Subject: A bench slide stainer for our catalogue

Hello,

We make laboratory equipment and sell it by catalogue to small pathology labs, vets and teaching hospitals. Many of them still stain their tissue sections by hand. We would like an automated slide stainer that one technician can load, start and leave. We expect to sell 200 a year, and the build cost should stay under 5,000 euros.

It should stain at least 40 slides in a run (ISO 8037, 76 x 26 x 1 mm) and have at least 12 reagents on board, 250 ml of each. Antibodies and special stains are dear, so no step may use more than 0.2 ml a slide. One reagent must not spoil the next. The reagents are watery or alcoholic. Xylene steps stay in the lab's fume cupboard, and the room should not smell of alcohol.

The benches allow 1,100 mm of width and 850 mm of depth, connectors included. Height may be 650 mm in use and 1,100 mm with the machine open for loading. It must weigh less than 75 kg.

It gets 230 V through a standard C14 lead and may draw 200 W. Purified water comes, and waste leaves, through hoses of 6 mm bore. Half a litre spilled inside must not reach anything electrical. The user must see the run, and all motion must stop when the machine is opened. It has to pass IEC 61010-1. Our customers' own technicians will replace whatever wears in the plumbing, so this must be easy to reach.

We cut, bend, weld, mill, turn, print and paint in house. Our suppliers cast, mould, extrude, spin, stamp, grind, anodise and make circuit boards, and we buy motion parts from stock.

Kind regards,
Head of product

The designer's answer:

**0.2 ml a slide decides the layout**

The usual way to stain is to dip a rack of slides in one bath after another. A bath that covers 24 upright slides is about 70 x 112 x 80 mm, or 0.63 l. To use only 0.2 ml a slide, it would have to serve 3,100 slides before a change. It also wants more than the 250 ml the customer plans for. So the slides stay put and the reagent goes to them.

Slides lying flat would take some 30 x 80 mm each, or 0.115 m² for 48. I stand them up at a pitch of 9 mm, two lanes of 12 to a rack. A rack covers 70 x 112 mm and two racks hold 48 slides. Each slide is wedged against a moulded cover plate with a recess 22 wide, 51 high and 0.08 deep. That gap holds 22 x 51 x 0.08 = 90 µl on the section by capillarity. A dose of 0.15 ml into the funnel above pushes out the old liquid, which drains through the rack.

Four needles at the same 9 mm pitch dose four slides at once, so 48 slides take 12 dips. Each needle has its own syringe: a 6.5 mm bore over 30 mm gives 1 ml, enough for six doses. Those 0.9 ml fill about 1.15 m of 1.0 mm tube. The tube is longer than that, and an air gap keeps the reagent off the working water. A second row of four needles rinses with water.

**Bringing sixteen reagents to one point**

If the containers stood in a grid, the head would have to cross nearly the whole machine. A carousel brings any container to one pick-up point, and the head's cross travel stays at 342.5 mm. Sixteen containers fit on a 524 mm plate. Each holds about 290 ml, so the plate carries 4.6 kg of reagent.

I estimate the full carousel's inertia at 0.37 kg m², of which the reagent at a radius of 202 mm is half. Reaching 60 degrees a second in half a second takes 0.37 x 2.1 = 0.8 N m, against 4 N m rated. Torque isn't the difficulty; inertia is. A 20 to 120 tooth belt alone leaves 0.37/36 = 0.01 kg m² on a small stepper, far more than its rotor can control. A 10:1 planetary gearhead makes the ratio 60:1 and brings that down to 0.0001, still about 20 times the rotor's own, so the ramp has to be tested for lost steps.

The 25 mm shaft runs in two 6005 bearings, 73 mm apart. If someone leans on the rim with 100 N, the moment is 26 N m and each bearing takes about 360 N, which is little against a static rating near 6,500 N.

**A beam held at one end**

A bridge on two rails would be stiffer, but the carousel's edge is only 10 mm from the left pane. A second guide there would widen the machine and add a rail pair and posts to the cost. So the beam is a cantilever, carried on the right.

The funnels say how good it must be: at its mouth a needle has about 2 mm of room each way. The beam is a 50 x 45 aluminium extrusion with a second moment of about 95,000 mm⁴. A head of 1.3 kg with its rated load of 0.5 kg, at full reach, 388 mm out, bends it by 17.7 x 388³/(3 x 69,000 x 95,000) = 0.05 mm. That is droop, though. The 2 mm run front to rear, where the beam's twist, the guides' give and the rack's place count. Their sum has to be worked out before belts and miniature rails pass; ball screws would cure none of them.

The root moment is about 12 N m. Two 12 mm rails, 68 mm apart, take it as 176 N a rail, shared by two blocks rated near 3,900 N each.

- Along the beam: the same 1.8 kg reaches 250 mm/s in 0.1 s with 4.5 N plus friction, against 26 N rated.
- Front to rear: about 4.4 kg reaches 200 mm/s in 0.1 s with 9 N plus friction, against 26 N.
- Vertical: the needle slide and its rated load of 0.5 kg weigh 8 N, against 50 N from a 4 mm lead screw. At 80 mm/s the screw turns at 20 rev/s, where a stepper is weak, so this needs a test.
- Syringes: 1 bar on four plungers is 13 N, and seals add to it; the bought drive gives 100 N.

The hood in front and the liner behind, which the beam's motor nearly touches, limit the front to rear travel to 200 mm, so the needles reach y 225 to 452. The racks take the two middle rows of the bay. The front and rear rows hold soak boxes, which only the operator uses. Two long baths add bulk reagents. Each is one vessel past its baffles, so the head can empty it from the half it reaches.

At the bottom of the stroke the tips are 2 mm above the container floors and 56 mm deep in a full container. The wash well has a blind bore for each needle, filled from the needle itself, and wets it over 59 mm. Whatever was dipped gets washed.

**Keeping spills off the electrics**

A stainless tray with a 10 mm lip runs under the carousel and the bay. Pumps, valve and syringe drive stand below it, with a leak probe on the base plate. The tray drains into a welded sump of 203 x 298 x 20 mm on average, or 1.2 l, which a pump empties. The carousel's shaft passes through a raised collar with a V-ring on top, and the gantry's cables and tubes pass through a standpipe 12 mm high, above the lip.

The boards stand upright behind the rear liner. The tubes and the gantry's cables go through a drag chain in the right-hand housing, up the carriage, through the hollow beam and over a second chain to the head. One fan draws vapour through a carbon pad.

The hood is 5 mm acrylic, annealed after forming so that alcohol crazes it less. Ribs and screws still stress it, so a finished hood has to be tested with splashes. It weighs about 4.8 kg complete. Open at 72 degrees, it pulls shut with 10.5 N m, and two 140 N struts hold it with 2 x 140 x 0.0486 = 13.6 N m. Shut, its 16 N m beat the struts' 2 x 140 x 0.0389 = 10.9 N m, even with a third more for the compressed gas. The hood has two magnetic switches, and the service door, the rear cover and the hatch have one each. All five and the latching start button are in series with a relay coil, so any of the six cuts the drives. A second relay hangs on the five switches alone and cuts the waste pump and the fans, so vapour is still drawn off while the button is out and the machine shut.

On the tray the hood's switches would stand in a spill, so they are glued under the fascia's top, in front of the tray. A switch that comes loose leaves its magnet and stops the machine. The magnets are magnetised across, with their poles along the switches.

**What 200 a year allows**

A mould for a cover 950 mm wide would put hundreds of euros on every machine. The housing is laser-cut and folded sheet, and most of the mechanism is milled, turned or cut from plate. Moulds pay only where one machine holds many of a piece or the shape needs one: 9,600 cover plates and 3,200 containers a year, and the racks, baths and boxes. All are polypropylene, which stands the reagents. These pieces get draft, even walls and a sprue that is trimmed clear of what they stand on.

The base plate is 6.35 mm aluminium, about 10.5 kg. In steel it would be some 30 kg and push the machine past 75 kg. Motors, rails, pumps, valve, syringe drive, screen and the 24 V supply are bought from stock.

Assembly goes upward from the base plate: frames, carousel drive, fluidics and covers, then the tray. The gantry is built aside and set down on two dowels. Liner, boards, roof and hood follow. For service, a door in the right side opens on the pumps, valve and syringe drive, the rear cover comes off alone for the boards, and a hatch underneath reaches the carousel's belt.

**Check against the brief**

- Slides: met, 48 against 40. Reagents: met, 16 of about 290 ml against 12 of 250, plus two baths. Load, start and leave: to be tested with a full run left alone.
- Reagent use: to be tested. A dose is 0.15 ml, and priming adds to it.
- Carry-over and smell: to be tested.
- Width: met, 953 mm of 1,100 over the door's screws. Depth: met, 737 mm of 850 from screen to hose barbs, which leaves 113 mm for the mains plug and the hoses' bends. Height: met, 577 mm of 650 shut and about 951 mm of 1,100 open.
- Mass: estimated at 60 kg, to be weighed.
- Power: to be tested. Drives at their 5 A fuse take 120 W, pumps, valve, fans and lights 36 W, screen and logic 10 W. That leaves 34 W for losses.
- Mains and hoses: met, a C14 inlet and barbs for 6 mm hose.
- Spill: missed to the letter, because a leak probe, on 24 V, stands on the tray. It works only when it gets wet, so I ask the buyer whether it may stay. The rest is to be tested: the sump alone takes more than half a litre, but the tray relies on silicone round the gantry's posts. Below the tray, a leaking hose can also wet the hatch's switch, on 24 V, which stands on the base plate. It must be raised or replaced by a sealed one.
- View of the run: met, through the clear hood and side panes. Access to pumps, valve and syringes: met, behind one door with four screws. Access to the tubes in the drag chains: to be tested.
- Stop on opening: to be tested. Switches on the hood alone would let the machine run with the service door, the rear cover or the hatch off, so each of these has its own, and all five cut the waste pump and the fans as well as the drives. Vapour then isn't drawn off while the machine is open, so the smell test must cover loading. The magnets stand 3 to 8 mm from their switches, which are rated to close at 20 mm; a test has to show that they do, the hood's through the fascia's sheet. The circuit and IEC 61010-1 are to be tested. Alcohol vapour can burn, so its concentration round motors and switches must be worked out too.
- Cost: not costed; parts and hours have to be added up against the 5,000 euros. The one-sided beam, folded housing and stock drives serve it.

Some weak spots stay open. Half the bay's rows are out of the needles' reach. The start button is also the stop button; there is no separate emergency stop, and the risk assessment must settle whether to add one. The vertical axis has no brake and relies on its motor's detent, which I put at 0.012 N m, or about 19 N on the 4 mm lead, against 8 N for the slide with its rated load. The detent has to be measured; if it falls short, the motor needs a brake.

design.py (build123d, millimetres) builds the pieces and their assembly, and ends with product, the parts list, where each made piece names the folder of its shop programs. Its other words: bodies: what moves as one, the first standing still; joins: how the copies of a body hold; joints: a tree, each at 0 in the pose drawn; stops: copies that meet at the end of a range; loops: pins that close a linkage; couples: gears, screws, belts and cables; cables: drawn only; order: each copy with the way it comes from, and how far; show: about six seconds of the product at work; slings: cloth or cord fast to two bodies; yearly: how many are made in a year; spec: the ratings, loads, sizes and flows of such a product; drives: what moves each axis; tools: tool points with their payload; unit: two parts of one bought reducer or screw. Part 1 of 5:

FILE: design.py
"""Automated slide stainer: a reagent carousel, a bay of racks and baths, and a needle head on a cantilever gantry under a clear hood.

x runs right from the left side, y rearward from the fascia, z up from the bench. Pieces of which there is one (or a left and a
right one) share this origin; pieces that repeat have their own.
"""
import functools
import math
from typing import NamedTuple

from build123d import *


UP, DOWN, LEFT, RIGHT, FRONT, REAR = (0, 0, 1), (0, 0, -1), (-1, 0, 0), (1, 0, 0), (0, -1, 0), (0, 1, 0)
CUT = Mode.SUBTRACT

# Stock gauges
THIN, SHEET, SKIN, THICK = 1.21, 1.52, 1.9, 3.04
PLATE_5, PLATE_6, PLATE_10, PLATE_13 = 4.76, 6.35, 9.53, 12.7
GLAZING = 5

# Housing
WIDTH, DEPTH, HEIGHT = 950, 690, 575
MIDDLE = WIDTH / 2
BASE_Z = 27
BASE_TOP = BASE_Z + PLATE_6
BASE_INSET = 4
FEET = [(x, y) for x in (34, WIDTH - 34) for y in (42, 640)]
FOOT_BUSH = (13, 19, 2, 18)  # a rivet nut's body, head, head's height and length
HATCH = ((245, 475), (210, 390))  # under the carousel's drive
DOOR, DOOR_LAP = ((150, 470), (85, 212)), 21  # the right side's opening to the pumps, the valve and the syringe pump
BACK_FLANGE, PANEL_FLANGE = 12, 22
PLINTH_Z = BASE_Z - SHEET
PLINTH_Y, PLINTH_FLANGE = 2, 22
PLINTH_FRONT_TOP, PLINTH_SIDE_TOP = 83, 70
PLINTH_SEAM_X, PLINTH_SEAM_Y = 78, 85
SEAM = 0.3  # half the gap between two covers
EDGE_BREAK = 0.2  # cut edges that a hand meets are brushed, on pieces too large or limp for the tumbler
CORNER = 18
LIGHT_TOP, LIGHT_DEPTH = 95, 50
FASCIA_CREASES = (110, 212)
FASCIA_RETURN, SILL_DEPTH = 115, 60
DECK_Z = 230
UNDER_DECK = DECK_Z - SHEET
DECK_X, DECK_Y, DECK_LIP, DECK_UPSTAND = 27.5, 35, 240, 290
LEDGE_Z = 240
FRAME_X = 20
FRAME_IN = FRAME_X + THICK
CROSS_Y, CROSS_FLANGE = (66, 578), 24
CHEEK_FOOT_Y, CHEEK_TOP_Y, CHEEK_TOP = 455, 512, 527
SHOULDER = 45
VISOR_Y, HEADER_Y = 450, 508
LINER_Y = 618
BACK_Y = DEPTH - THIN
SIDE_VENT = (545, 124)
LINER_VENT_X, LINER_VENT_Z = (128, 195, 241, 305, 370, 435, 483), 367
INLET_SLOT = ((120, 900), (498, 510))
LINER_SEAMS, LINER_SEAM_W = ((176, (380, 490)), (528, (296, 440))), 1.2
PLINTH_HOLES = [(x, 67) for x in (832, 840)]
SCREEN_X, SCREEN_W, SCREEN_Z, SCREEN_OUT = 728, 216, (114, 208), (3, 29)
DISPLAY, DISPLAY_CASE, BEZEL = (168, 70), (180, 80, 9), 2
BUTTON_AT = (903, 0, 152)

# Hood
HOOD_Y, HOOD_R, HOOD_FOOT = 20, 310, UNDER_DECK + 3
HOOD_CENTRE = (HOOD_Y + HOOD_R, HEIGHT - HOOD_R)
HOOD_END = VISOR_Y - 2
WASHER = 1.6
RIB_IN, RIB_DEPTH = FRAME_X - WASHER, 12
RIB_OUT = RIB_IN - PLATE_10
PIVOT = (492, 561)
PIVOT_BORE, PIVOT_SHOULDER, PIVOT_BUSH, HINGE_LEG, HINGE_FRONT = 8, 16, (10, 15, 1, 7.5), 38, PIVOT[0] - 10  # the bush's body, flange, flange's thickness and length
STRUT_FOOT, STRUT_TOP = (400, 257), (447, 529)
STRUT_LENGTH, STRUT_STROKE, STRUT_TUBE, STRUT_RISE, STRUT_COLLAR = 340, 100, 186, 9, (135, 160)
STRUT_GLAND, STRUT_PISTON = 10, 8
LUG_SCREWS = (428, 468)
STIFFENER, STIFFENER_TOP = 8, 265
HANDLE_D, HANDLE_LENGTH, HANDLE_SPAN, HANDLE_Y, HANDLE_Z = 15.875, 240, 210, -14, 249
HANDLE_POST_D, HANDLE_SEAT, HANDLE_WASHER, HANDLE_CAP = 12, 4.5, 1, 6
HANDLE_SPIGOT, HANDLE_GRIP = 8, GLAZING + STIFFENER + 2 * WASHER
SWITCH_X, SWITCH_Y, SWITCH = 119, HOOD_Y + 9, (88, 13, 18)
SWITCH_TOP, MAGNET_Z = UNDER_DECK - SKIN, HOOD_FOOT + 7  # the switches are glued under the fascia's top, below their magnets

# Carousel
CAROUSEL = (300, 300)
STATIONS, FIRST_STATION = 16, 252
HANDLED = (1, 3, 5, 6, 8, 10, 11, 14)
TABLE_Z, TABLE_D, RING_BORE, RING = 250, 524, 290, 8
TABLE_TOP = TABLE_Z + PLATE_5
CONTAINER_R, CONTAINER_L, CONTAINER_W, CONTAINER_H = 202, 92, (52, 72), 92
WALL, DRAFT, FLOOR_R = 1.5, 1, 0.7
CONTAINER_FLOOR, CONTAINER_FILL, BEAD = 10, 68, (0.6, 20, 8)  # the floor stands on a skirt, within the needles' reach; the clip catches under the bead
EAR_X, EAR_Y, EAR, GRIP_H, GRIP_T, CLIP = -10, 33, 2.5, 20, 8, 0.38
COVER_D, COVER_TOP, COVER_BEND = 180, 365, 4
POST_D, POST_L, POST_THREAD, SHAFT_THREAD = 19.05, 100, 13, 11
DRIVE_Z = BASE_TOP + POST_L
DRIVE_TOP = DRIVE_Z + PLATE_6
DRIVE_POSTS = [(CAROUSEL[0] + x, CAROUSEL[1] + y) for x in (-60, 150) for y in (-55, 55)]
SHAFT_D, SHAFT_COLLAR, BEARING_D, BEARING_W = 25, 31, 47, 12  # bearing 6005
BEARING_Z = (135, 208)
HOUSING_TOP = BEARING_Z[1] + BEARING_W
HOUSING_PILOT, HOUSING_FLANGE, HOUSING_FLANGE_T, HOUSING_PCD = 56, 82, 6, 71
HUB_Z, HUB_D, HUB_BOSS, HUB_PCD, HUB_SCREW_Z = 243, 76, 44, 62, 257
SHAFT_TOP = COVER_TOP - THIN - POST_L
HUB_TOP = SHAFT_TOP - 0.3
WHEEL_Z, WHEEL_TOP, WHEEL_HUB, WHEEL_SCREW_Z, TARGET_R = 100, 125.5, 44, 107, 49
COLLAR_PILOT, V_RING = 40, 6
COLLAR_TOP = HUB_Z - V_RING
TABLE_BELT_Z, TABLE_TEETH, TABLE_BELT_TEETH = 119.5, 120, 160

# Drives
MOTOR, MOTOR_L, MOTOR_HOLES, MOTOR_PILOT, MOTOR_SHAFT = 42.3, 40, 31, 22, 24  # NEMA 17
PULLEY_TEETH, MOTOR_SLOT, MOUNT_SLOT, SHAFT_FLAT, SENSOR_PITCH = 20, (9, 3.6), (8, 4.5), (8, 1), 0.5
GEARHEAD_L, GEARHEAD_PCD, GEARHEAD_PILOT, GEARHEAD_SHAFT = 39, 35, 25, (8, 25)  # planetary, 10:1


class Belt(NamedTuple):
    pitch: float
    width: float
    back: float  # outside the pitch line
    land: float  # inside the pitch line
    tooth: float


class Guide(NamedTuple):
    rail_w: float
    rail_h: float
    pitch: float
    sink: float
    height: float
    gap: float
    width: float
    length: float
    along: float
    across: float
    deep: float


GT2, HTD3 = Belt(2, 6, 0.376, 0.254, 0.7), Belt(3, 9, 0.8, 0.381, 1.15)
MGN9 = Guide(9, 6.5, 20, 3.5, 10, 2, 20, 28.9, 10, 15, 3)
MGN12 = Guide(12, 8, 25, 4.5, 13, 3, 27, 34.7, 15, 20, 3.5)
MGN15 = Guide(15, 10, 40, 4.5, 16, 4, 32, 42.1, 20, 25, 4)
GT2_R = PULLEY_TEETH * GT2.pitch / (2 * math.pi)
ANCHOR_T, ANCHOR_DROP, ANCHOR_HOLES, BELT_OFFSET = 8.8, 9.4, 10, 4.8


def belt_centres(belt, teeth, big, small):
    r1, r2, c = big * belt.pitch / (2 * math.pi), small * belt.pitch / (2 * math.pi), teeth * belt.pitch / 2
    for _ in range(40):
        a = math.asin((r1 - r2) / c)
        c = (teeth * belt.pitch - r1 * (math.pi + 2 * a) - r2 * (math.pi - 2 * a)) / (2 * math.cos(a))
    return c


TABLE_MOTOR = (CAROUSEL[0] + belt_centres(HTD3, TABLE_BELT_TEETH, TABLE_TEETH, PULLEY_TEETH), CAROUSEL[1])

# Y column
COLUMN_X, COLUMN_Y, COLUMN_Z, BAR = 889, 300, (236, 400), 25.4
COLUMN_OUT = COLUMN_X + PLATE_6
REAR_POST = (COLUMN_X - BAR / 2, 533)
FRONT_POST = (COLUMN_OUT + BAR / 2, COLUMN_Y + BAR / 2)
Y_RAIL_Z, Y_RAIL_MID, Y_RAIL_L = (318, 386), 466, 276
Y_BLOCKS, Y_RANGE = (504, 542), (-155, 45)
Y_MID = sum(Y_BLOCKS) / 2
CARRIAGE_X = COLUMN_OUT + MGN12.height
CARRIAGE_OUT = CARRIAGE_X + PLATE_10
CARRIAGE_Y = (Y_MID - 36.5, Y_MID + 36.5)
RISER = (CARRIAGE_X + 6, CARRIAGE_Y[0] - 5.8)  # the middle of the cables and tubes that rise along the carriage's front edge
TIE_HOLE, TIE_Y, TIE_Z = 4, CARRIAGE_Y[0] + 5, (338, 416)  # for the riser's cable ties
Y_BELT_Z, Y_IDLER, Y_MOTOR = 356, 341, 647
Y_WINGS = (Y_RAIL_Z[0] + 10.5, Y_RAIL_Z[1] - 10.5)  # the buffers and the pad meet the blocks' ends here, beside the rails
Y_BUFFERS, Y_PAD, Y_SENSOR = [(609.4, z) for z in Y_WINGS], (902, Y_WINGS[0]), (599, 297)
Y_SENSOR_WAY, GANTRY_WAY, STANDPIPE = (866, Y_SENSOR[1]), (908, 400), (16, 19, 22, 12)  # through the liner and the deck; the pipe's bore, pilot, outside and height
POST_DOWEL, POST_DOWELS = (4, 12), [(x + 7, y - 7) for x, y in (REAR_POST, FRONT_POST)]
RAIL_PIN, RAIL_PINS = (3, 8), [(y, Y_RAIL_Z[1] - (MGN12.rail_w + 3) / 2) for y in (366, 566)]  # the upper rail lies against them
POST_GROOVE = (6.35, 1.5, 250)  # width, depth, lower end
POST_REBATE = (14, 8, 270, 12.7)  # takes the riser at the front end of the travel: width, depth, lower end, and twice its corner's radius
CHAIN_R, CHAIN_H, CHAIN_WALL, CHAIN_PITCH, CHAIN_TAB = 30, 18, 2.5, 15, 14
Y_CHAIN_X, Y_CHAIN_W, Y_LOOP, Y_CHAIN_ENDS = CARRIAGE_X - 0.35, 20, 558, (478, 495)

# Beam
BEAM_Y, BEAM_Z, BEAM_WALL = (460, 510), (419, 464), 3
END_BLOCK, END_CAP = 22.225, 12.7
BEAM_X = (440, CARRIAGE_X - END_BLOCK)
BEAM_FLOOR = (445, 451)
BEAM_PORTS = [(y, z) for y in (465, 505) for z in (449.5, 459.5)]
X_RAIL_Y, X_RAIL_L, X_BLOCK_PITCH = 481, 440, 43
X_RAIL_MID = sum(BEAM_X) / 2
X_BELT_Z, X_IDLER, X_MOTOR = 430, 450, 864
SADDLE_TOP, SADDLE_Z, SADDLE_L, SADDLE_REAR = BEAM_FLOOR[0] - MGN15.height, 407, 72, 497.2
X_BELT_Y = SADDLE_REAR + BELT_OFFSET
X_MOTOR_Y = BEAM_Y[1] + PLATE_13
X_CHAIN_Y, X_CHAIN_W, X_LOOP, X_CHAIN_ENDS = 496, 24, 548, (660, 640)
X_BUFFER, X_PAD = (450.4, 468.2), (467.2, 435)
X_SENSOR, SENSOR_COVER = (471, 470), ((446, 518), (461, 482), 9)
ANCHOR_WINDOW = (60, 13, 9.525)  # in the rear skirt: length, height, and twice its corners' radius
CHAIN_WAY, X_SENSOR_WAY = (X_CHAIN_ENDS[0] + 42, X_CHAIN_Y - 4), (X_SENSOR[0] + 22, 477.2)  # holes in the beam
X_MOTOR_WAY = (812, 456)  # in the beam's rear wall
STRIP, STRIP_T = ((645, 884), (435, 456)), 1

# Head
HEAD_X, X_RANGE, Z_RANGE = 668, (-170, 172.5), (-26, 82)
HEAD_W, HEAD_Y, HEAD_Z, HEAD_SEAM = 52, 372, (390, 542), 414
BACK_PLATE_Y, BACK_PLATE_Z = 458, (376, 539)
Z_SEAT = BACK_PLATE_Y - PLATE_10
Z_RAIL_MID, Z_RAIL_L, Z_BLOCK = 451, 140, 423
CARRIER_Y = (Z_SEAT - MGN9.height - 5.5, Z_SEAT - MGN9.height)
Z_SCREW_Y, Z_MOTOR_Z, Z_MOTOR_L, Z_SCREW_L, Z_LEAD = 410, 505.5, 34, 130, 4
BRACKET_Z = Z_MOTOR_Z - PLATE_6
MANIFOLD_Z, MANIFOLD_Y, MANIFOLD_W = (376, 392), (375.5, 413.5), 37
MANIFOLD_TAIL, MANIFOLD_STEP, GALLERY_Z = (18, 425), 386, 385
ARM_Z, Z_SENSOR_Y, NUT_FLANGE = (MANIFOLD_Z[1], 402), 382, 3.5
NEEDLE_PITCH, NEEDLE_ROW, NEEDLE_Y, NEEDLE_D, NEEDLE_TIP, NEEDLE_L, CHANNELS = 9, 14, 380, 1.6, 293, 79, 4
DOSING, RINSING = ([(HEAD_X + s * NEEDLE_ROW, NEEDLE_Y + k * NEEDLE_PITCH) for k in range(CHANNELS)] for s in (-1, 1))
NEEDLES = DOSING + RINSING
ROW_Y = NEEDLE_Y + (CHANNELS - 1) * NEEDLE_PITCH / 2
RINSE_INLET = (*RINSING[2], MANIFOLD_Z[1])
SLEEVE_D, SLEEVE_HEX, SLEEVE_L, SLEEVE_STUD, NEEDLE_BORE = 5, (5.5, 7), 19, 5, 1.2
SLEEVE_SOCKET = NEEDLE_TIP + NEEDLE_L - MANIFOLD_Z[0] + SLEEVE_L
PORT_THREAD, PLUG_THREAD, GALLERY_L, FITTING_H, BARB_H = 6.4, 5.2, 32.5, 6, 7.5
DOSING_TUBE, RINSE_TUBE, TUBE_LANE, TUBE_DROP = 1.6, 2.5, 22.5, 444  # each side of the head; they come down at the rear
GUIDE_Y, GUIDE_Z, GUIDE_L, DOSING_LEGS, RINSE_LEG = 422.5, (412, 420), 16, (-5.5, -3, -0.5, 2), 5.5  # holds the standing legs of the tubes' loops
HEAD_SLOT = (434, 455, 4, 56)

# Bay
BAY_Y, BAY_PITCH, BAY_ENDS = 162, 116, (108, 560)
ROWS = [BAY_Y + k * BAY_PITCH for k in range(4)]
RACK_ROWS, BOX_ROWS = ROWS[1:3], ROWS[::3]  # the hood bounds the head's reach, so the racks stand between the two soak boxes
RAIL_X, RAIL_TOP, RAIL_FOOT, RAIL_LIP = (628, 690), 277, 17, 13
TROUGH_X, TROUGH_Z = (643, 688), 240
RACK_X, BOX_X, BOX, BOX_RIM = 739, 733, (58, 108, 71), 3
GATE_DIMPLE = (10, 1)  # across and deep: the soak box's sprue is trimmed inside it, clear of the deck
CARRIER_DRAIN = 12  # under the bath's trimmed sprue
BATH_X, BATH, BAFFLE = 811, (56, 222, 70), 18
BATH_FLOOR = TABLE_TOP + CONTAINER_FLOOR - DECK_Z - THIN  # level with the containers' floors
CARRIER_X, CARRIER_L, CARRIER_LIP = (781, 853), 226, 14
CARRIERS = [sum(ROWS) / len(ROWS) + s * (CARRIER_L + 2) / 2 for s in (-1, 1)]
BAIL_L, BAIL_Z, BAIL = 170, (67, 112), 12
SLIDE, SLIDES, SLIDE_REST = (26, 1, 76), 12, 12  # ISO 8037 slide
SLIDE_LANES = (-5 - NEEDLE_ROW, -5 + NEEDLE_ROW)
RACK_W, RACK_L, RACK_H, RACK_WALL, RACK_KEY, RACK_LEDGE = 70, 112, 42, 2, 9, 2.2
SLOT_W, SLOT_LEAN, SLOT_WEDGE, SLOT_BACK = 6.4, 0.5, 2, 3.2  # at its foot; the angles of its rear and front faces; its rear face behind the needle
PLATE_WALL, PLATE_FOOT, PLATE_DEPTH, CAPILLARY, FUNNEL_Z = 1.2, 3, 6.8, (22, 0.08), (54, 62)  # a slide's cover plate
WIRE_X, WIRE_SPAN, WIRE_D, WIRE_R, WIRE_TOP, WIRE_FOOT = 28, 80, 5, 10, 110, SLIDE_REST + 2
WELL_X, WELL_Y, WELL_W, WELL_RIM, WELL_WALL, WELL_LIP = 587, (155, 274), 42, 302, 3, (1.5, 6)
WELL_BASINS, WELL_FLOOR, WELL_DRAIN_D = ((158, 187), (190, 224)), 256, 8
WEIR_Y, WEIR_Z, WEIR_TOP = 214, 326, 330  # its rear end rises over the rim, so that the needles are washed higher than they dip
WASH_Y, WASH_BORE = 230, (6.5, 64)
WASH_BORES = [(WELL_X + x - HEAD_X, WASH_Y + y - NEEDLE_Y) for x, y in NEEDLES]
WELL_DRAINS = [(WELL_X + 6, sum(ys) / 2) for ys in WELL_BASINS]
DECK_POSTS = [(655, 135), (655, 482)]
SUMP_X, SUMP_Y, SUMP_DEPTH, SUMP_SHEET = (572, 775), (158, 456), (12, 28), 0.91  # its floor falls to the rear
SUMP_FALL = math.atan2(SUMP_DEPTH[1] - SUMP_DEPTH[0], SUMP_Y[1] - SUMP_Y[0])
SPIGOT_X, SPIGOT_IN, SPIGOT_PILOT, SPIGOT_L, SPIGOT_BORE = 740, 10, 8, 17, 2.5
TROUGH_DRAIN, SPILL_SLOT = (sum(TROUGH_X) / 2, 400), (592, 390, 12, 100)
DUCT_X, DUCT_Z, DUCT_WALL = 598, (291, 387), 3
LAMP_X, LAMP_LEAD, PROBE_WAY = (370, 725), (715, 542), (DUCT_X - 7, DUCT_Z[1] + 16)
VAPOUR_AT, VAPOUR = (71, 508), (18, 22)

# Fluidics and electrics
SUPPLY_AT, EARTH_AT, LEAK_AT, DECK_PROBE_AT = (340, BACK_Y, 155), [(250, 530), (225, 530)], (775, 340), (PROBE_WAY[0], 562)
BOND_AT, TAG, LOCK_WASHER = (175, 110), 0.8, 0.9  # earths the rear panel
FLUID_X, FLUID_Y, FLUID_TOP = 850, (152, 482), 205  # the bracket faces the service door
PUMP_Y, PUMP_Z, VALVE_AT, VALVE_PORTS, VALVE_WAY = (362, 438), 165, (FLUID_X, 400, 95), 8, (400, 165)
SYRINGE_AT, SYRINGE_BODY, SYRINGE_HOLES, SYRINGE_STROKE, SYRINGE_OUT, SYRINGE_PITCH = (FLUID_X, 225, 144), (70, 90, 96), (112, 96), 30, 16, 18
FAN, FAN_T, FAN_HOLES, COOLING_FAN, FUME_FAN = 80, 25, 71.5, (520, 124), (307, 339)
FILTER_X, FILTER_Z, FILTER_BACK = (100, 515), (290, 388), 650
BOARD_PLATE_Y, BOARD_PLATE_TOP, STANDOFF, PCB = 626, 520, 10, 1.6
MOTION_BOARD, MOTION_AT = (190, 110), (720, 455)
FLUID_BOARD, FLUID_AT = (120, 80), (520, 455)
BOARD_MARGIN = 5
MAINS_AT, UNIONS = (120, DEPTH, 140), [(x, DEPTH, 120) for x in (740, 790)]


def cheek_y(z):
    return CHEEK_FOOT_Y + (CHEEK_TOP_Y - CHEEK_FOOT_Y) * (z - LEDGE_Z) / (CHEEK_TOP - LEDGE_Z)


def grid(a, b):
    return [(u, v) for u in (-a / 2, a / 2) for v in (-b / 2, b / 2)]


def ring(centre, r, count, start=0):
    return [(centre[0] + r * math.cos(a), centre[1] + r * math.sin(a)) for a in (math.radians(start + 360 * k / count) for k in range(count))]


def rail_holes(guide, length):
    count = int((length - 10) // guide.pitch) + 1
    return [(k - (count - 1) / 2) * guide.pitch for k in range(count)]


def board_holes(size):
    return [(i * (size[0] / 2 - BOARD_MARGIN), j * (size[1] / 2 - BOARD_MARGIN)) for i in (-1, 0, 1) for j in (-1, 1)]


def plug_row(y, pitch, *names):
    return {name: ((k - (len(names) - 1) / 2) * pitch, y) for k, name in enumerate(names)}


def facing(point, way, x=None):
    return Location(Plane(point, x_dir=x, z_dir=way))


def strut_angle(length):
    """At the hood's pivot, between the strut's two ends."""
    a, b = math.dist(PIVOT, STRUT_FOOT), math.dist(PIVOT, STRUT_TOP)
    return math.degrees(math.acos((a * a + b * b - length * length) / (2 * a * b)))


MOTION_PLUGS = {**plug_row(-45, 28, "supply", "carousel", "y", "x", "z", "syringe"), "link": (85, 25), "rear cover": (-85, 25),
                **plug_row(46, 22, "left hood", "right hood", "button", "screen", "carousel home", "y home", "x home", "z home")}
FLUID_PLUGS = {**plug_row(-32, 17, "rinse pump", "valve", "waste pump", "deck probe"), "link": (-53, 9),
               **plug_row(32, 17, "cooling fan", "fume fan", "lamp", "light strip", "leak probe", "climate sensor")}
KNOBS = [(cheek_y(z) - 12, z) for z in (378, 505)]
PANE_CLAMP, KNOB_THREAD = (91, 251), 9.4
STATION = [Pos(*CAROUSEL, TABLE_TOP) * Rot(0, 0, FIRST_STATION + k * 360 / STATIONS) * Pos(CONTAINER_R, 0, 0) for k in range(STATIONS)]
SCREEN_TILT = math.atan2(SCREEN_OUT[1] - SCREEN_OUT[0], SCREEN_Z[1] - SCREEN_Z[0])
SCREEN_H = (SCREEN_Z[1] - SCREEN_Z[0]) / math.cos(SCREEN_TILT)
SCREEN = facing((SCREEN_X, -sum(SCREEN_OUT) / 2, sum(SCREEN_Z) / 2), (0, -math.cos(SCREEN_TILT), math.sin(SCREEN_TILT)), RIGHT)
STRUT_NOW = math.dist(STRUT_FOOT, STRUT_TOP)
STRUT_WAY = (0, (STRUT_TOP[0] - STRUT_FOOT[0]) / STRUT_NOW, (STRUT_TOP[1] - STRUT_FOOT[1]) / STRUT_NOW)
HOOD_OPEN = math.floor(100 * (strut_angle(STRUT_LENGTH) - strut_angle(STRUT_NOW))) / 100  # the struts are out, against their oil cushions
SPIGOT = facing((SPIGOT_X, SUMP_Y[1] - SPIGOT_IN, UNDER_DECK - SUMP_DEPTH[1] + SPIGOT_IN * math.tan(SUMP_FALL)), (0, math.sin(SUMP_FALL), math.cos(SUMP_FALL)), RIGHT)


# ---- Fastenings: each set of screws stands once, and gives the holes of the pieces that it joins ----

class Fix(NamedTuple):
    screw: str
    seats: tuple  # (the point under the head, the way the head faces)
    body: str
    nut: float  # from the head to a clinch nut; 0 if there is none


FIXES = []


def fix(screw, way, points, body="frame", nut=0, pair=False):
    """pair: the same again on the machine's right side."""
    seats = [(tuple(p), way) for p in points]
    seats += [((WIDTH - p[0], *p[1:]), (-w[0], *w[1:])) for p, w in seats if pair]
    FIXES.append(Fix(screw, tuple(seats), body, nut))
    return FIXES[-1]


M3_SHORT, M3_BUTTON, M4_BUTTON, M4_LONG = "ISO7380 M3x6", "ISO7380 M3x8", "ISO7380 M4x8", "ISO7380 M4x12"
M3_CAP, M3_CAP_12, M3_SUNK, M3_SUNK_16 = "ISO4762 M3x8", "ISO4762 M3x12", "ISO10642 M3x12", "ISO10642 M3x16"
M4_CAP, M5_CAP, M5_BUTTON, M5_SUNK = "ISO4762 M4x20", "ISO4762 M5x12", "ISO7380 M5x12", "ISO10642 M5x16"
SUNK_DEEPER = 0.6  # where a countersunk screw needs more thread

ALONG_FRONT = (120, 360, 590, 830)
PLINTH_FRONT_FIX = fix(M4_BUTTON, DOWN, [(x, 15, PLINTH_Z) for x in ALONG_FRONT])
PLINTH_REAR_FIX = fix(M4_BUTTON, DOWN, [(x, DEPTH - 13, PLINTH_Z) for x in ALONG_FRONT])
PLINTH_SIDE_FIX = fix(M4_BUTTON, DOWN, [(13, y, PLINTH_Z) for y in (130, 400, 670)], pair=True)
PLINTH_CORNER_FIX = fix(M4_BUTTON, DOWN, [(13, 70, PLINTH_Z), (64, 15, PLINTH_Z)], pair=True)
HATCH_FIX = fix(M4_BUTTON, DOWN, [(x, y, BASE_Z - THIN) for x in (HATCH[0][0] + 25, HATCH[0][1] - 65) for y in (HATCH[1][0] + 7, HATCH[1][1] - 7)])
FRAME_FIX = fix(M4_BUTTON, UP, [(38, y, BASE_TOP + THICK) for y in (110, 270, 360, 560)], pair=True)
CROSS_FOOT_FIX = fix(M4_BUTTON, UP, [(x, y - 13, BASE_TOP + SKIN) for y in CROSS_Y for x in ALONG_FRONT])
CROSS_END_FIX = fix(M4_BUTTON, LEFT, [(FRAME_X, y + 15, z) for y in CROSS_Y for z in (75, 195)], nut=THICK + SKIN, pair=True)
DECK_FIX = fix(M4_BUTTON, UP, [(x, y + 15, DECK_Z) for y in CROSS_Y for x in ALONG_FRONT], nut=SHEET + SKIN)
SILL_FIX = fix(M4_BUTTON, UP, [(x, SILL_DEPTH - 11, DECK_Z) for x in (SWITCH_X, 290, MIDDLE, WIDTH - 290, WIDTH - SWITCH_X)], nut=SHEET + SKIN)
DIFFUSER_FIX = fix(M4_CAP, UP, [(x, 41, LIGHT_TOP + SKIN) for x in (200, 380)], nut=LIGHT_TOP + SKIN - PLINTH_FRONT_TOP + SHEET, pair=True)
POD_FIX = fix(M3_SHORT, REAR, [(SCREEN_X + x, SKIN, z) for x in (-100, 100) for z in (134, 190)])
PANEL_FIX = fix(M4_BUTTON, RIGHT, [(FRAME_IN, y, z) for y in (160, 400, 640) for z in (58, 229)], nut=THICK + THIN, pair=True)
DOOR_FIX = fix(M4_BUTTON, RIGHT, [(WIDTH + THIN, y, z) for y in (DOOR[0][0] - 11, DOOR[0][1] + 11) for z in (DOOR[1][0] + 10, DOOR[1][1] - 10)], nut=2 * THIN)
CHEEK_FIX = fix(M4_BUTTON, RIGHT, [(FRAME_IN, cheek_y(z) + 11.5, z) for z in (300, 450)], nut=THICK + THIN, pair=True)
BACK_LOW_FIX = fix(M4_BUTTON, REAR, [(11.5, DEPTH, z) for z in (100, 200)], nut=2 * THIN, pair=True)
BACK_HIGH_FIX = fix(M4_BUTTON, REAR, [(11.5, DEPTH, z) for z in (280, 490)], nut=2 * THIN, pair=True)
BACK_TOP_FIX = fix(M4_BUTTON, REAR, [(x, DEPTH, HEIGHT - 14) for x in (200, MIDDLE, WIDTH - 200)], nut=THIN + SKIN)
LINER_FIX = fix(M4_BUTTON, RIGHT, [(FRAME_IN + THIN, BOARD_PLATE_Y + 14, z) for z in (275, 545)], nut=THIN + THICK, pair=True)
BOARD_PLATE_FIX = fix(M4_LONG, RIGHT, [(FRAME_IN + THIN + SKIN, BOARD_PLATE_Y + 14, z) for z in (410, 500)], nut=SKIN + THIN + THICK, pair=True)
BLOCK_FIX = fix(M4_LONG, LEFT, [(FRAME_X, 530, z) for z in (540, 556)], pair=True)
ROOF_FIX = fix(M4_LONG, UP, [(60, 523, HEIGHT)], pair=True)
HEADER_FIX = fix(M4_BUTTON, FRONT, [(62, HEADER_Y - THIN, 543)], pair=True)
LAMP_FIX = fix(M4_BUTTON, FRONT, [(x, HEADER_Y - THIN, 543) for x in (400, 555, 695)])
PANE_FIX = fix("ISO7380 M4x16", RIGHT, [(FRAME_IN + GLAZING, *p) for p in (*KNOBS, PANE_CLAMP)], pair=True)
LUG_FIX = fix(M5_BUTTON, RIGHT, [(RIB_IN + PLATE_5, y, HEIGHT - GLAZING - RIB_DEPTH / 2) for y in LUG_SCREWS], "hood", pair=True)
HANDLE_FIX = fix("ISO7380 M5x50", REAR, [(MIDDLE - HANDLE_SPAN / 2, HOOD_Y - WASHER + HANDLE_GRIP + HANDLE_WASHER, HANDLE_Z)], "hood", pair=True)
DUCT_FIX = fix(M3_SHORT, REAR, [(DUCT_X, LINER_Y + THIN, z) for z in (305, 372)])
LINER_FACE_FIX = fix(M3_SHORT, FRONT, [(82, LINER_Y, 313), (78, LINER_Y, 526)], nut=THIN)
POST_FOOT_FIX = fix(M5_SUNK, DOWN, [(*p, BASE_Z) for p in DECK_POSTS + DRIVE_POSTS])
DECK_POST_FIX = fix(M5_BUTTON, UP, [(*p, DECK_Z) for p in DECK_POSTS])
DRIVE_FIX = fix(M5_SUNK, UP, [(*p, DRIVE_TOP) for p in DRIVE_POSTS])
HOUSING_FIX = fix(M5_CAP, UP, [(*p, DRIVE_TOP + HOUSING_FLANGE_T) for p in ring(CAROUSEL, HOUSING_PCD / 2, 4, 45)])
TABLE_MOTOR_FIX = fix(M4_LONG, DOWN, [(*p, DRIVE_Z) for p in ring(TABLE_MOTOR, GEARHEAD_PCD / 2, 4)])  # all four stand clear of the belt
WHEEL_FIX = fix(M5_CAP, DOWN, [(*CAROUSEL, WHEEL_Z - THICK)], "carousel")
WHEEL_SET_FIX = fix("ISO4026 M5x10", RIGHT, [(CAROUSEL[0] + SHAFT_D / 2 + 9, CAROUSEL[1], WHEEL_SCREW_Z)], "carousel")
HUB_SET_FIX = fix("ISO4026 M5x10", RIGHT, [(CAROUSEL[0] + SHAFT_D / 2 + 9, CAROUSEL[1], HUB_SCREW_Z)], "carousel")
TARGET_FIX = fix(M5_BUTTON, UP, [(CAROUSEL[0] - TARGET_R, CAROUSEL[1], WHEEL_TOP)], "carousel")
TABLE_FIX = fix(M4_LONG, UP, [(*p, TABLE_TOP) for p in ring(CAROUSEL, HUB_PCD / 2, 6, 30)], "carousel")
RING_FIX = fix(M3_CAP_12, DOWN, [(*p, TABLE_Z) for p in ring(CAROUSEL, 235, STATIONS // 2, FIRST_STATION + 180 / STATIONS)], "carousel")
COVER_FIX = fix(M5_BUTTON, UP, [(*CAROUSEL, COVER_TOP)], "carousel")
GRIP_FIX = fix("TAPPING 2.9x9.5", DOWN, [(STATION[k] * Pos(EAR_X, y, CONTAINER_H - EAR)).position for k in HANDLED for y in (-EAR_Y, EAR_Y)], "carousel")
COLUMN_FOOT_FIX = fix("ISO10642 M6x20", DOWN, [(x + s, y + s, BASE_Z) for x, y in (REAR_POST, FRONT_POST) for s in (-5.5, 5.5)])
REAR_POST_FIX = fix(M5_SUNK, RIGHT, [(COLUMN_OUT, REAR_POST[1], z) for z in (250, 300, Y_BELT_Z)])
FRONT_POST_FIX = fix(M5_SUNK, LEFT, [(COLUMN_X, FRONT_POST[1], z) for z in (250, 320, 385)])
Y_RAIL_FIX = fix(M3_CAP, RIGHT, [(COLUMN_OUT + MGN12.rail_h - MGN12.sink, Y_RAIL_MID + y, z) for z in Y_RAIL_Z for y in rail_holes(MGN12, Y_RAIL_L)[::2]])
Y_MOTOR_FIX = fix("ISO4762 M3x10", RIGHT, [(COLUMN_OUT, Y_MOTOR + u, Y_BELT_Z + v) for u, v in grid(MOTOR_HOLES, MOTOR_HOLES)])
Y_IDLER_FIX = fix(M3_SUNK_16, LEFT, [(COLUMN_X, Y_IDLER, Y_BELT_Z)])
Y_COVER_FIX = fix(M3_SHORT, LEFT, [(COLUMN_X - THIN, y, z) for y, z in ((349, 262), (349, 345), (349, 389), (508, 262), (508, 384))])
Y_CHAIN_FOOT_FIX = fix(M3_BUTTON, RIGHT, [(Y_CHAIN_X - Y_CHAIN_W / 2, Y_CHAIN_ENDS[0] - CHAIN_TAB / 2, COLUMN_Z[0] + 6)])
Y_CHAIN_FIX = fix(M3_BUTTON, LEFT, [(CARRIAGE_X - CHAIN_WALL, Y_CHAIN_ENDS[1] + CHAIN_TAB / 2, DECK_Z + 2 * CHAIN_R + 7)], "beam")
Y_BLOCK_FIX = fix(M3_SUNK, RIGHT, [(CARRIAGE_OUT - SUNK_DEEPER, y + u, z + v) for y in Y_BLOCKS for z in Y_RAIL_Z for u, v in grid(MGN12.along, MGN12.across)], "beam")
Y_ANCHOR_AT, X_ANCHOR_AT = (CARRIAGE_X, Y_MID, Y_BELT_Z - GT2_R), (HEAD_X, SADDLE_REAR, X_BELT_Z - GT2_R)
Y_ANCHOR_FIX = fix("ISO4762 M3x16", LEFT, [(CARRIAGE_X - ANCHOR_T, Y_MID + s * ANCHOR_HOLES / 2, Y_ANCHOR_AT[2] - ANCHOR_DROP) for s in (-1, 1)], "beam")
BEAM_FIX = fix("ISO10642 M4x45", RIGHT, [(CARRIAGE_OUT, *p) for p in BEAM_PORTS], "beam")
END_CAP_FIX = fix("ISO10642 M4x20", LEFT, [(BEAM_X[0] - END_CAP, *p) for p in BEAM_PORTS[1:3]], "beam")
BEAM_FACE_FIX = fix(M3_SHORT, FRONT, [(BEAM_X[0] + 3.5, BEAM_Y[0], z) for z in (428, 453.5)], "beam")
X_RAIL_FIX = fix("ISO4762 M3x10", DOWN, [(X_RAIL_MID + x, X_RAIL_Y, BEAM_FLOOR[0] - MGN15.rail_h + MGN15.sink) for x in rail_holes(MGN15, X_RAIL_L)[::2]], "beam")
X_MOTOR_FIX = fix(M3_SUNK_16, FRONT, [(X_MOTOR + u, BEAM_Y[1], X_BELT_Z + v) for u, v in grid(MOTOR_HOLES, MOTOR_HOLES)], "beam")
X_MOUNT_FIX = fix(M4_CAP, REAR, [(832, X_MOTOR_Y, 449), (897, X_MOTOR_Y, 422), (897, X_MOTOR_Y, 438)], "beam")
X_IDLER_FIX = fix("ISO10642 M3x10", REAR, [(X_IDLER, BEAM_Y[1], X_BELT_Z)], "beam")
SENSOR_COVER_FIX = fix(M3_SUNK, UP, [(x, 476, BEAM_Z[1] + SENSOR_COVER[2]) for x in (453, 511)], "beam")
X_CHAIN_FOOT_FIX = fix(M3_SHORT, UP, [(X_CHAIN_ENDS[0] + CHAIN_TAB / 2, X_CHAIN_Y, BEAM_Z[1] + CHAIN_WALL)], "beam")
SHELF_Z = BEAM_Z[1] + 2 * CHAIN_R - CHAIN_H
X_CHAIN_FIX = fix(M3_SHORT, UP, [(X_CHAIN_ENDS[1] + CHAIN_TAB / 2, X_CHAIN_Y, SHELF_Z + CHAIN_WALL)], "head")
X_BLOCKS = (HEAD_X - X_BLOCK_PITCH / 2, HEAD_X + X_BLOCK_PITCH / 2)
X_BLOCK_FIX = fix("ISO4762 M3x25", DOWN, [(x + u, X_RAIL_Y + v, SADDLE_Z) for x in X_BLOCKS for u, v in grid(MGN15.along, MGN15.across)], "head")
X_ANCHOR_FIX = fix("ISO4762 M3x16", REAR, [(HEAD_X + s * ANCHOR_HOLES / 2, SADDLE_REAR + ANCHOR_T, X_ANCHOR_AT[2] - ANCHOR_DROP) for s in (-1, 1)], "head")
BACK_PLATE_FIX = fix("ISO10642 M4x20", FRONT, [(x, Z_SEAT, SADDLE_Z + 5.5) for x in X_BLOCKS], "head")
SHELF_FIX = fix(M3_BUTTON, REAR, [(HEAD_X + x, BACK_PLATE_Y + THICK, SHELF_Z - 21) for x in (-19, -7)], "head")
Z_RAIL_FIX = fix(M3_CAP, FRONT, [(HEAD_X, Z_SEAT - MGN9.rail_h + MGN9.sink, Z_RAIL_MID + z) for z in rail_holes(MGN9, Z_RAIL_L)[::2]], "head")
BRACKET_FIX = fix(M3_SUNK_16, REAR, [(HEAD_X + x, BACK_PLATE_Y, Z_MOTOR_Z - PLATE_6 / 2) for x in (-16.5, 16.5)], "head")
Z_MOTOR_FIX = fix("ISO10642 M3x10", DOWN, [(HEAD_X + u, Z_SCREW_Y + v, BRACKET_Z) for u, v in grid(MOTOR_HOLES, MOTOR_HOLES)], "head")
HEAD_SIDE_FIX = fix(M3_SHORT, FRONT, [(HEAD_X + x, Z_SEAT - THIN, z) for x in (-17.5, 17.5) for z in (400, 470)], "head")
HEAD_COVER_FIX = fix(M3_SUNK_16, REAR, [(HEAD_X + x, BACK_PLATE_Y, 534.5) for x in (-17, 17)], "head")
Z_BLOCK_FIX = fix("ISO10642 M3x8", FRONT, [(HEAD_X + v, CARRIER_Y[0], Z_BLOCK + u) for u, v in grid(MGN9.along, MGN9.across)], "needles")
Z_STOP_FIX = fix(M3_CAP, FRONT, [(HEAD_X + 8, Z_SEAT, Z_BLOCK + end + s * (MGN9.length + 5.6) / 2) for s, end in zip((-1, 1), Z_RANGE)], "head")
NUT_FIX = fix("ISO4762 M3x10", UP, [(HEAD_X + x, Z_SCREW_Y, ARM_Z[1] + NUT_FLANGE) for x in (-8, 8)], "needles")
MANIFOLD_FIX = fix("ISO4762 M3x25", DOWN, [(HEAD_X, y, MANIFOLD_Z[0]) for y in (390, MANIFOLD_TAIL[1] - 4)], "needles")
PLUG_FIX = fix("ISO4026 M4x4", REAR, [(RINSE_INLET[0], MANIFOLD_Y[1], GALLERY_Z)], "needles")
RAIL_FIX = fix(M4_BUTTON, UP, [(x - 10, y, DECK_Z + THIN) for x in RAIL_X for y in (130, 335, 540)], nut=THIN + SHEET)
BAY_FIX = fix(M4_BUTTON, UP, [(x, y, DECK_Z + THICK) for x in (RACK_X, BATH_X) for y in (98, 572)], nut=THICK + SHEET)
WELL_FIX = fix("ISO7380 M4x30", UP, [(WELL_X - 6, y, WELL_FLOOR) for x, y in WELL_DRAINS], nut=WELL_FLOOR - UNDER_DECK)
RACK_FIX = fix("ISO10642 M3x10", DOWN, [(RACK_X + WIRE_X, row + s * WIRE_SPAN / 2, DECK_Z + SLIDE_REST - RACK_WALL) for row in RACK_ROWS for s in (-1, 1)])
BOX_FIX = fix(M3_BUTTON, DOWN, [(RACK_X + WIRE_X, row + s * WIRE_SPAN / 2, DECK_Z + BOX[2] - BOX_RIM) for row in BOX_ROWS for s in (-1, 1)])
BAIL_HOLES = [(s * (BAIL_L - BAIL) / 2, BAIL_Z[0] + 8) for s in (-1, 1)]
BAIL_FIX = fix(M4_LONG, RIGHT, [(CARRIER_X[1], mid + y, DECK_Z + z) for mid in CARRIERS for y, z in BAIL_HOLES])
SUPPLY_FIX = fix("ISO7380 M4x5", REAR, [(SUPPLY_AT[0] + u, DEPTH, SUPPLY_AT[2] + v) for u, v in grid(150, 50)])
EARTH_FIX = fix(M4_BUTTON, UP, [(*p, BASE_TOP + TAG + LOCK_WASHER) for p in EARTH_AT])
BOND_FIX = fix(M4_BUTTON, FRONT, [(BOND_AT[0], BACK_Y - TAG - LOCK_WASHER, BOND_AT[1])], nut=TAG + LOCK_WASHER + THIN)
LEAK_FIX = fix(M3_CAP_12, UP, [(LEAK_AT[0] + x, LEAK_AT[1], BASE_TOP + 8) for x in (-11, 11)])
DECK_PROBE_FIX = fix(M3_CAP_12, UP, [(DECK_PROBE_AT[0] + x, DECK_PROBE_AT[1], DECK_Z + 8) for x in (-11, 11)], nut=8 + SHEET)
WET_FIXES = RAIL_FIX, BAY_FIX, WELL_FIX, DECK_PROBE_FIX  # their nuts are in the deck: hardened stainless, to clinch in its sheet and to bear passivating and the waste
SYRINGE_FIX = fix(M4_BUTTON, RIGHT, [(FLUID_X + 3, SYRINGE_AT[1] + u, SYRINGE_AT[2] + v) for u, v in grid(*SYRINGE_HOLES)], nut=3 + SKIN)
FLUID_FIX = fix(M4_BUTTON, UP, [(FLUID_X + 15, y, BASE_TOP + SKIN) for y in (FLUID_Y[0] + 12, 310, FLUID_Y[1] - 10)])
PUMP_FIX = fix(M3_BUTTON, RIGHT, [(FLUID_X + 3, y + u, PUMP_Z) for y in PUMP_Y for u in (-24, 24)], nut=3 + SKIN)
VALVE_FIX = fix(M3_BUTTON, RIGHT, [(FLUID_X + 3, VALVE_AT[1] + u, VALVE_AT[2]) for u in (-17, 17)], nut=3 + SKIN)
COOLING_FIX = fix("ISO7380 M4x30", RIGHT, [(FRAME_IN + FAN_T, COOLING_FAN[0] + u, COOLING_FAN[1] + v) for u, v in grid(FAN_HOLES, FAN_HOLES)], nut=FAN_T + THICK)
FUME_FIX = fix("ISO7380 M4x30", REAR, [(FUME_FAN[0] + u, FILTER_BACK + FAN_T, FUME_FAN[1] + v) for u, v in grid(FAN_HOLES, FAN_HOLES)], nut=FAN_T + THIN)
FILTER_FIX = fix(M4_BUTTON, UP, [(x, BOARD_PLATE_Y + 13, FILTER_Z[1] + SKIN) for x in (140, 300, 430)], nut=SKIN + THIN)
BOARD_FIX = fix(M3_SHORT, REAR, [(at[0] + u, BOARD_PLATE_Y + STANDOFF + PCB, at[1] + v) for size, at in ((MOTION_BOARD, MOTION_AT), (FLUID_BOARD, FLUID_AT))
    for u, v in board_holes(size)])
MAINS_FIX = fix("ISO10642 M3x8", REAR, [(MAINS_AT[0] + x, DEPTH + 3, MAINS_AT[2]) for x in (-20, 20)], nut=3 + THIN)


# ---- Features ----

PITCH = {2.9: 1.3, 3: 0.5, 4: 0.7, 5: 0.8, 6: 1, 10: 1.5}
CLEARANCE = {2.9: 3.2, 3: 3.4, 4: 4.5, 5: 5.5, 6: 6.6}
CLINCH = {3: (4.2, 6.3, 1.5), 4: (5.4, 7.9, 2), 6: (8.7, 11, 4)}  # shank, body, height
POINT = math.tan(math.radians(31))  # of a 118 degree drill


def screw_size(screw):
    d, length = screw.split()[1].lstrip("M").split("x")
    return float(d), float(length)


def block(xs, ys, zs, mode=Mode.ADD):
    with Locations((xs[0], ys[0], zs[0])):
        Box(xs[1] - xs[0], ys[1] - ys[0], zs[1] - zs[0], align=Align.MIN, mode=mode)


def about(middle, size):
    return middle - size / 2, middle + size / 2


def rods(points, way, d, length, mode=Mode.ADD):
    with Locations(*[facing(p, way) for p in points]):
        Cylinder(d / 2, length, align=(Align.CENTER, Align.CENTER, Align.MIN), mode=mode)


def outline(points):
    """A face in XY through (u, v) or, for a round corner, (u, v, radius)."""
    corners = [Vector(p[0], p[1]) for p in points]
    ends, edges = [], []
    for k, (p, here) in enumerate(zip(points, corners)):
        if len(p) == 2 or not p[2]:
            ends.append((here, here))
            continue
        a, b = (corners[k - 1] - here).normalized(), (corners[(k + 1) % len(corners)] - here).normalized()
        half = math.acos(a.dot(b)) / 2
        ends.append((here + a * (p[2] / math.tan(half)), here + b * (p[2] / math.tan(half))))
        edges.append(Edge.make_three_point_arc(ends[-1][0], here + (a + b).normalized() * (p[2] / math.sin(half) - p[2]), ends[-1][1]))
    edges += [Edge.make_line(ends[k - 1][1], ends[k][0]) for k in range(len(ends)) if (ends[k - 1][1] - ends[k][0]).length > 1e-6]
    face = Face(Wire(edges))
    return face if face.normal_at().Z > 0 else -face


def rect(us, vs, r=0):
    return [(us[0], vs[0], r), (us[1], vs[0], r), (us[1], vs[1], r), (us[0], vs[1], r)]


def oblong(u, v, length, width):
    return rect(about(u, length), about(v, width), min(length, width) / 2)


def prism(axis, span, *shapes, mode=Mode.ADD):
    """Outlines in (y, z), (x, z) or (x, y), extruded over the span along "x", "y" or "z"."""
    plane = {"x": Plane.YZ.offset(span[0]), "y": Plane.XZ.offset(-span[1]), "z": Plane.XY.offset(span[0])}[axis]
    extrude([plane * outline(s) for s in shapes], span[1] - span[0], dir=plane.z_dir, mode=mode)


def tapered(shapes, z0, z1, draft, mode=Mode.ADD, floor=0):
    """Outlines at z0 that lean in by the draft on their way to z1; floor: the radius round their lower end."""
    faces = [Plane.XY.offset(z0) * outline(s) for s in shapes]
    solids = [Solid.extrude_taper(f if z1 > z0 else -f, (0, 0, z1 - z0), draft) for f in faces]
    add([s.fillet(floor, s.faces().sort_by(Axis.Z)[0].edges()) if floor else s for s in solids], mode=mode)


def turned(profile, seats=(((0, 0, 0), UP),), mode=Mode.ADD):
    """A half section (r, z) revolved about each (point, way)."""
    solid = revolve(Plane.XZ * outline(profile), Axis.Z, mode=Mode.PRIVATE)
    with Locations(*[facing(*seat) for seat in seats]):
        add(solid, mode=mode)


def drill(seats, d, depth):
    """Blind holes that end in the drill's point."""
    turned([(0, 0), (d / 2, 0), (d / 2, -depth), (0, -depth - POINT * d / 2)], seats, CUT)


def tapped(seats, d, depth, run_out=3):
    """Threads to that depth, with the tap drill some pitches further."""
    core = round(d - PITCH[d], 1) / 2
    end = depth + run_out * PITCH[d]
    turned([(0, 0), (d / 2, 0), (d / 2, -depth), (core, -depth), (core, -end), (0, -end - POINT * core)], seats, CUT)


def pierce(fixes, size):
    for f in fixes:
        d, length = screw_size(f.screw)
        add([Solid.make_cylinder(size(d) / 2, length + 5, Plane(p, z_dir=-Vector(w))) for p, w in f.seats], mode=CUT)

def clear(*fixes):
    """Clearance holes."""
    pierce(fixes, CLEARANCE.get)
    for f in fixes:
        if f.screw.startswith("ISO10642"):
            r = screw_size(f.screw)[0] * 1.12 + 0.05
            turned([(0, SUNK_DEEPER), (r + SUNK_DEEPER, SUNK_DEEPER), (0, -r)], f.seats, CUT)


def tap_through(*fixes):
    pierce(fixes, lambda d: d)


def tap_blind(*fixes):
    for f in fixes:
        d, length = screw_size(f.screw)
        tapped(f.seats, d, length + 2 * PITCH[d])


def clinch(*fixes):
    pierce(fixes, lambda d: CLINCH[d][0])


def folded(t, inward, base, *flanges, r=None):
    """Bent sheet. base and flanges: the corners of each flat on one face of the sheet, as if the bends were sharp; the metal lies
    inward of the base. A flange's first two corners lie on an edge of an earlier flat. (corners, radius) sets a bend's own inside radius."""
    def flat(points):
        return Face(Wire.make_polygon(points))

    def strip(a, e, u, lo, hi, depth):
        return flat([a + e * lo, a + e * hi, a + e * hi - u * depth, a + e * lo - u * depth])

    def on_line(p, a, e):
        return (p - a).cross(e).length < 1e-3

    def reach(face, a, e, length):
        runs = [sorted((Vector(v) - a).dot(e) for v in edge.vertices()) for edge in face.edges() if all(on_line(edge @ k, a, e) for k in (0, 0.5, 1))]
        return max(runs, key=lambda run: min(run[1], length) - max(run[0], 0))

    flats = [[[Vector(p) for p in base], Vector(inward), flat(base)]]
    bends = []
    for flange in flanges:
        corners, inner = flange if isinstance(flange, tuple) else (flange, r or t)
        corners = [Vector(p) for p in corners]
        a, e, length = corners[0], (corners[1] - corners[0]).normalized(), (corners[1] - corners[0]).length
        parent, ends = next((f, sorted(((p - a).dot(e), (q - a).dot(e)))) for f in flats for p, q in zip(f[0], f[0][1:] + f[0][:1])
                            if on_line(p, a, e) and on_line(q, a, e) and ((p - a).dot(e) - length / 2) * ((q - a).dot(e) - length / 2) < 0)
        u = e.cross(parent[1])
        u = -u if flat(parent[0]).is_inside(a + e * (length / 2) + u * 0.2) else u
        v = (corners[2] - a - e * (corners[2] - a).dot(e)).normalized()
        angle, side = math.acos(u.dot(v)), 1 if v.dot(parent[1]) > 0 else -1
        radius = inner + t if side > 0 else inner
        back = radius * math.tan(angle / 2)
        cuts = [strip(a, e, u, 0, length, back)]
        for start, way, over in ((0, -1, -ends[0]), (length, 1, ends[1] - length)):
            relief = over > 4 * t
            cuts.append(strip(a + u, e, u, start, start + way * (t if relief else over + t), back + 1 + t * relief))
        parent[2] = parent[2].cut(*cuts).faces().sort_by(SortBy.AREA)[-1]
        child = [corners, parent[1] * math.cos(angle) - u * (side * math.sin(angle)), flat(corners).cut(strip(a, e, -v, -WIDTH, 2 * WIDTH, back)).face()]
        flats.append(child)
        bends.append((parent, child, a - u * back, a + v * back, e, length, parent[1] * (side * radius), u.cross(v), angle))
    solids = [Solid.extrude(face, way * t) for _, way, face in flats]
    for parent, child, a, b, e, length, to_centre, axis, angle in bends:
        runs = reach(parent[2], a, e, length), reach(child[2], b, e, length)
        p, q = a + e * max(runs[0][0], runs[1][0]), a + e * min(runs[0][1], runs[1][1])
        solids.append(Solid.revolve(flat([p, q, q + parent[1] * t, p + parent[1] * t]), math.degrees(angle), Axis(a + to_centre, axis)))
    add(solids[0].fuse(*solids[1:], tol=1e-4))


def break_edges(sheet, size, longer=10, but=(), holes=()):
    """Chamfers a sheet's cut edges on both its faces; size 0 leaves it as laser and brake make it. Round holes stay sharp for their heads and
    clinch nuts, save the mouths centred on a point in holes."""
    beside, skins = {}, []
    for face in sheet.faces():
        for edge in face.edges():
            beside.setdefault(edge, []).append(face)
    smooth = {edge for edge, faces in beside.items() if faces[0].normal_at(edge @ 0.5).dot(faces[-1].normal_at(edge @ 0.5)) > 0.999}
    for _ in range(2):  # each face of the sheet: its largest flat, and on through the bends
        skin = [max((face for face in sheet.faces() if face not in skins), key=lambda face: face.area)]
        for face in skin:
            skin += [other for edge in face.edges() if edge in smooth for other in beside[edge] if other not in skin]
        skins += skin
    cut = [edge for face in skins for edge in face.edges() if edge not in smooth and not edge.is_closed and edge.length > longer]
    cut += [edge for edge in beside if edge.is_closed and any((edge.center(CenterOf.MASS) - p).length < 0.1 for p in holes)]
    if size:
        chamfer(sorted((edge for edge in cut if all(edge.distance_to(p) > 1.5 for p in but)), key=lambda edge: -edge.length), size)


def at_x(x, *points):
    return [(x, y, z) for y, z in points]


def at_y(y, *points):
    return [(x, y, z) for x, z in points]


def at_z(z, *points):
    return [(x, y, z) for x, y in points]


def panel(axis, span, a, b):
    """A rectangular flat that runs over the span along an axis, from the line through a to the line through b."""
    place = {"x": lambda s, p: (s, *p), "y": lambda s, p: (p[0], s, p[1]), "z": lambda s, p: (*p, s)}[axis]
    return [place(span[0], a), place(span[1], a), place(span[1], b), place(span[0], b)]


def across(x):
    return x, WIDTH - x


def right_hand(part):
    with BuildPart() as piece:
        add(mirror(part, Plane.YZ.offset(MIDDLE), mode=Mode.PRIVATE))
    return piece.part


# ---- Chassis ----

def make_base_plate(edge=EDGE_BREAK):
    x0, x1 = across(BASE_INSET)
    y0, y1 = PLINTH_Y + BASE_INSET, DEPTH - BASE_INSET
    with BuildPart() as plate:
        prism("z", (BASE_Z, BASE_TOP), [(x0 + CORNER, y0), (x1 - CORNER, y0), (x1, y0 + CORNER), (x1, y1, 3), (x0, y1, 3), (x0, y0 + CORNER)])
        prism("z", (BASE_Z, BASE_TOP), rect((255, 425), (225, 375), 20), rect((400, 462), about(CAROUSEL[1], 56), 10), mode=CUT)  # reaches the carousel's belt, wheel and motor screws
        rods(at_z(BASE_Z, *FEET), UP, FOOT_BUSH[0], PLATE_6, CUT)
        tap_through(HATCH_FIX, PLINTH_FRONT_FIX, PLINTH_REAR_FIX, PLINTH_SIDE_FIX, PLINTH_CORNER_FIX, FRAME_FIX, CROSS_FOOT_FIX, FLUID_FIX, EARTH_FIX, LEAK_FIX)
        rods(at_z(BASE_Z, *POST_DOWELS), UP, POST_DOWEL[0], PLATE_6, CUT)
        clear(POST_FOOT_FIX, COLUMN_FOOT_FIX)
        from_above = [p[:2] for fix in (FRAME_FIX, CROSS_FOOT_FIX, FLUID_FIX, EARTH_FIX, LEAK_FIX) for p, way in fix.seats]
        break_edges(plate.part, edge, holes=at_z(BASE_Z, *from_above, *POST_DOWELS))  # these threads end open underneath
    return plate.part


def make_base_hatch(edge=EDGE_BREAK):
    with BuildPart() as hatch:
        prism("z", (BASE_Z - THIN, BASE_Z), rect(*HATCH, 6))
        clear(HATCH_FIX)
        break_edges(hatch.part, edge)
    return hatch.part


def make_plinth_front(edge=EDGE_BREAK):
    xs = across(PLINTH_SEAM_X + SEAM)
    low, high = (PLINTH_Y, PLINTH_Z), (PLINTH_Y, PLINTH_FRONT_TOP)
    with BuildPart() as plinth:
        folded(SHEET, REAR, panel("x", xs, low, high), panel("x", xs, low, (PLINTH_Y + PLINTH_FLANGE, PLINTH_Z)), panel("x", xs, high, (LIGHT_DEPTH, PLINTH_FRONT_TOP)))
        rods(at_y(PLINTH_Y, *PLINTH_HOLES), REAR, 3, SHEET, CUT)
        clear(PLINTH_FRONT_FIX)
        clinch(DIFFUSER_FIX)
        break_edges(plinth.part, edge)
    return plinth.part


def make_plinth_rear(edge=EDGE_BREAK):
    low = (DEPTH, PLINTH_Z)
    with BuildPart() as plinth:
        folded(SHEET, FRONT, panel("x", across(0), low, (DEPTH, PLINTH_SIDE_TOP)), panel("x", across(PLINTH_FLANGE + 1), low, (DEPTH - PLINTH_FLANGE, PLINTH_Z)))
        clear(PLINTH_REAR_FIX)
        break_edges(plinth.part, edge)
    return plinth.part


@functools.cache
def make_plinth_side_left(edge=EDGE_BREAK):
    ys, low = (PLINTH_SEAM_Y + SEAM, DEPTH - SHEET - SEAM), (0, PLINTH_Z)
    with BuildPart() as plinth:
        folded(SHEET, RIGHT, panel("y", ys, low, (0, PLINTH_SIDE_TOP)), panel("y", ys, low, (PLINTH_FLANGE, PLINTH_Z)))
        prism("x", (0, SHEET), oblong(268, 48, 8, 20), mode=CUT)
        clear(PLINTH_SIDE_FIX)
        break_edges(plinth.part, edge)
    return plinth.part


def make_plinth_side_right(edge=EDGE_BREAK):
    return right_hand(make_plinth_side_left(edge))


@functools.cache
def make_plinth_corner_left():
    zs, x1, y0, y1 = (PLINTH_Z, PLINTH_FRONT_TOP), PLINTH_SEAM_X - SEAM, PLINTH_Y + CORNER, PLINTH_SEAM_Y - SEAM
    with BuildPart() as corner:
        folded(SHEET, Vector(1, 1, 0).normalized(), panel("z", zs, (CORNER, PLINTH_Y), (0, y0)),
               (panel("z", zs, (CORNER, PLINTH_Y), (x1, PLINTH_Y)), 6),
               (at_x(0, (y0, zs[1]), (y0, zs[0]), (y1, zs[0]), (y1, PLINTH_SIDE_TOP), (y0 + 6, zs[1])), 6),
               panel("x", (50, x1), (PLINTH_Y, PLINTH_Z), (PLINTH_Y + PLINTH_FLANGE, PLINTH_Z)),
               panel("y", (56, y1), (0, PLINTH_Z), (PLINTH_FLANGE, PLINTH_Z)))
        clear(PLINTH_CORNER_FIX)
    return corner.part


def make_plinth_corner_right():
    return right_hand(make_plinth_corner_left())
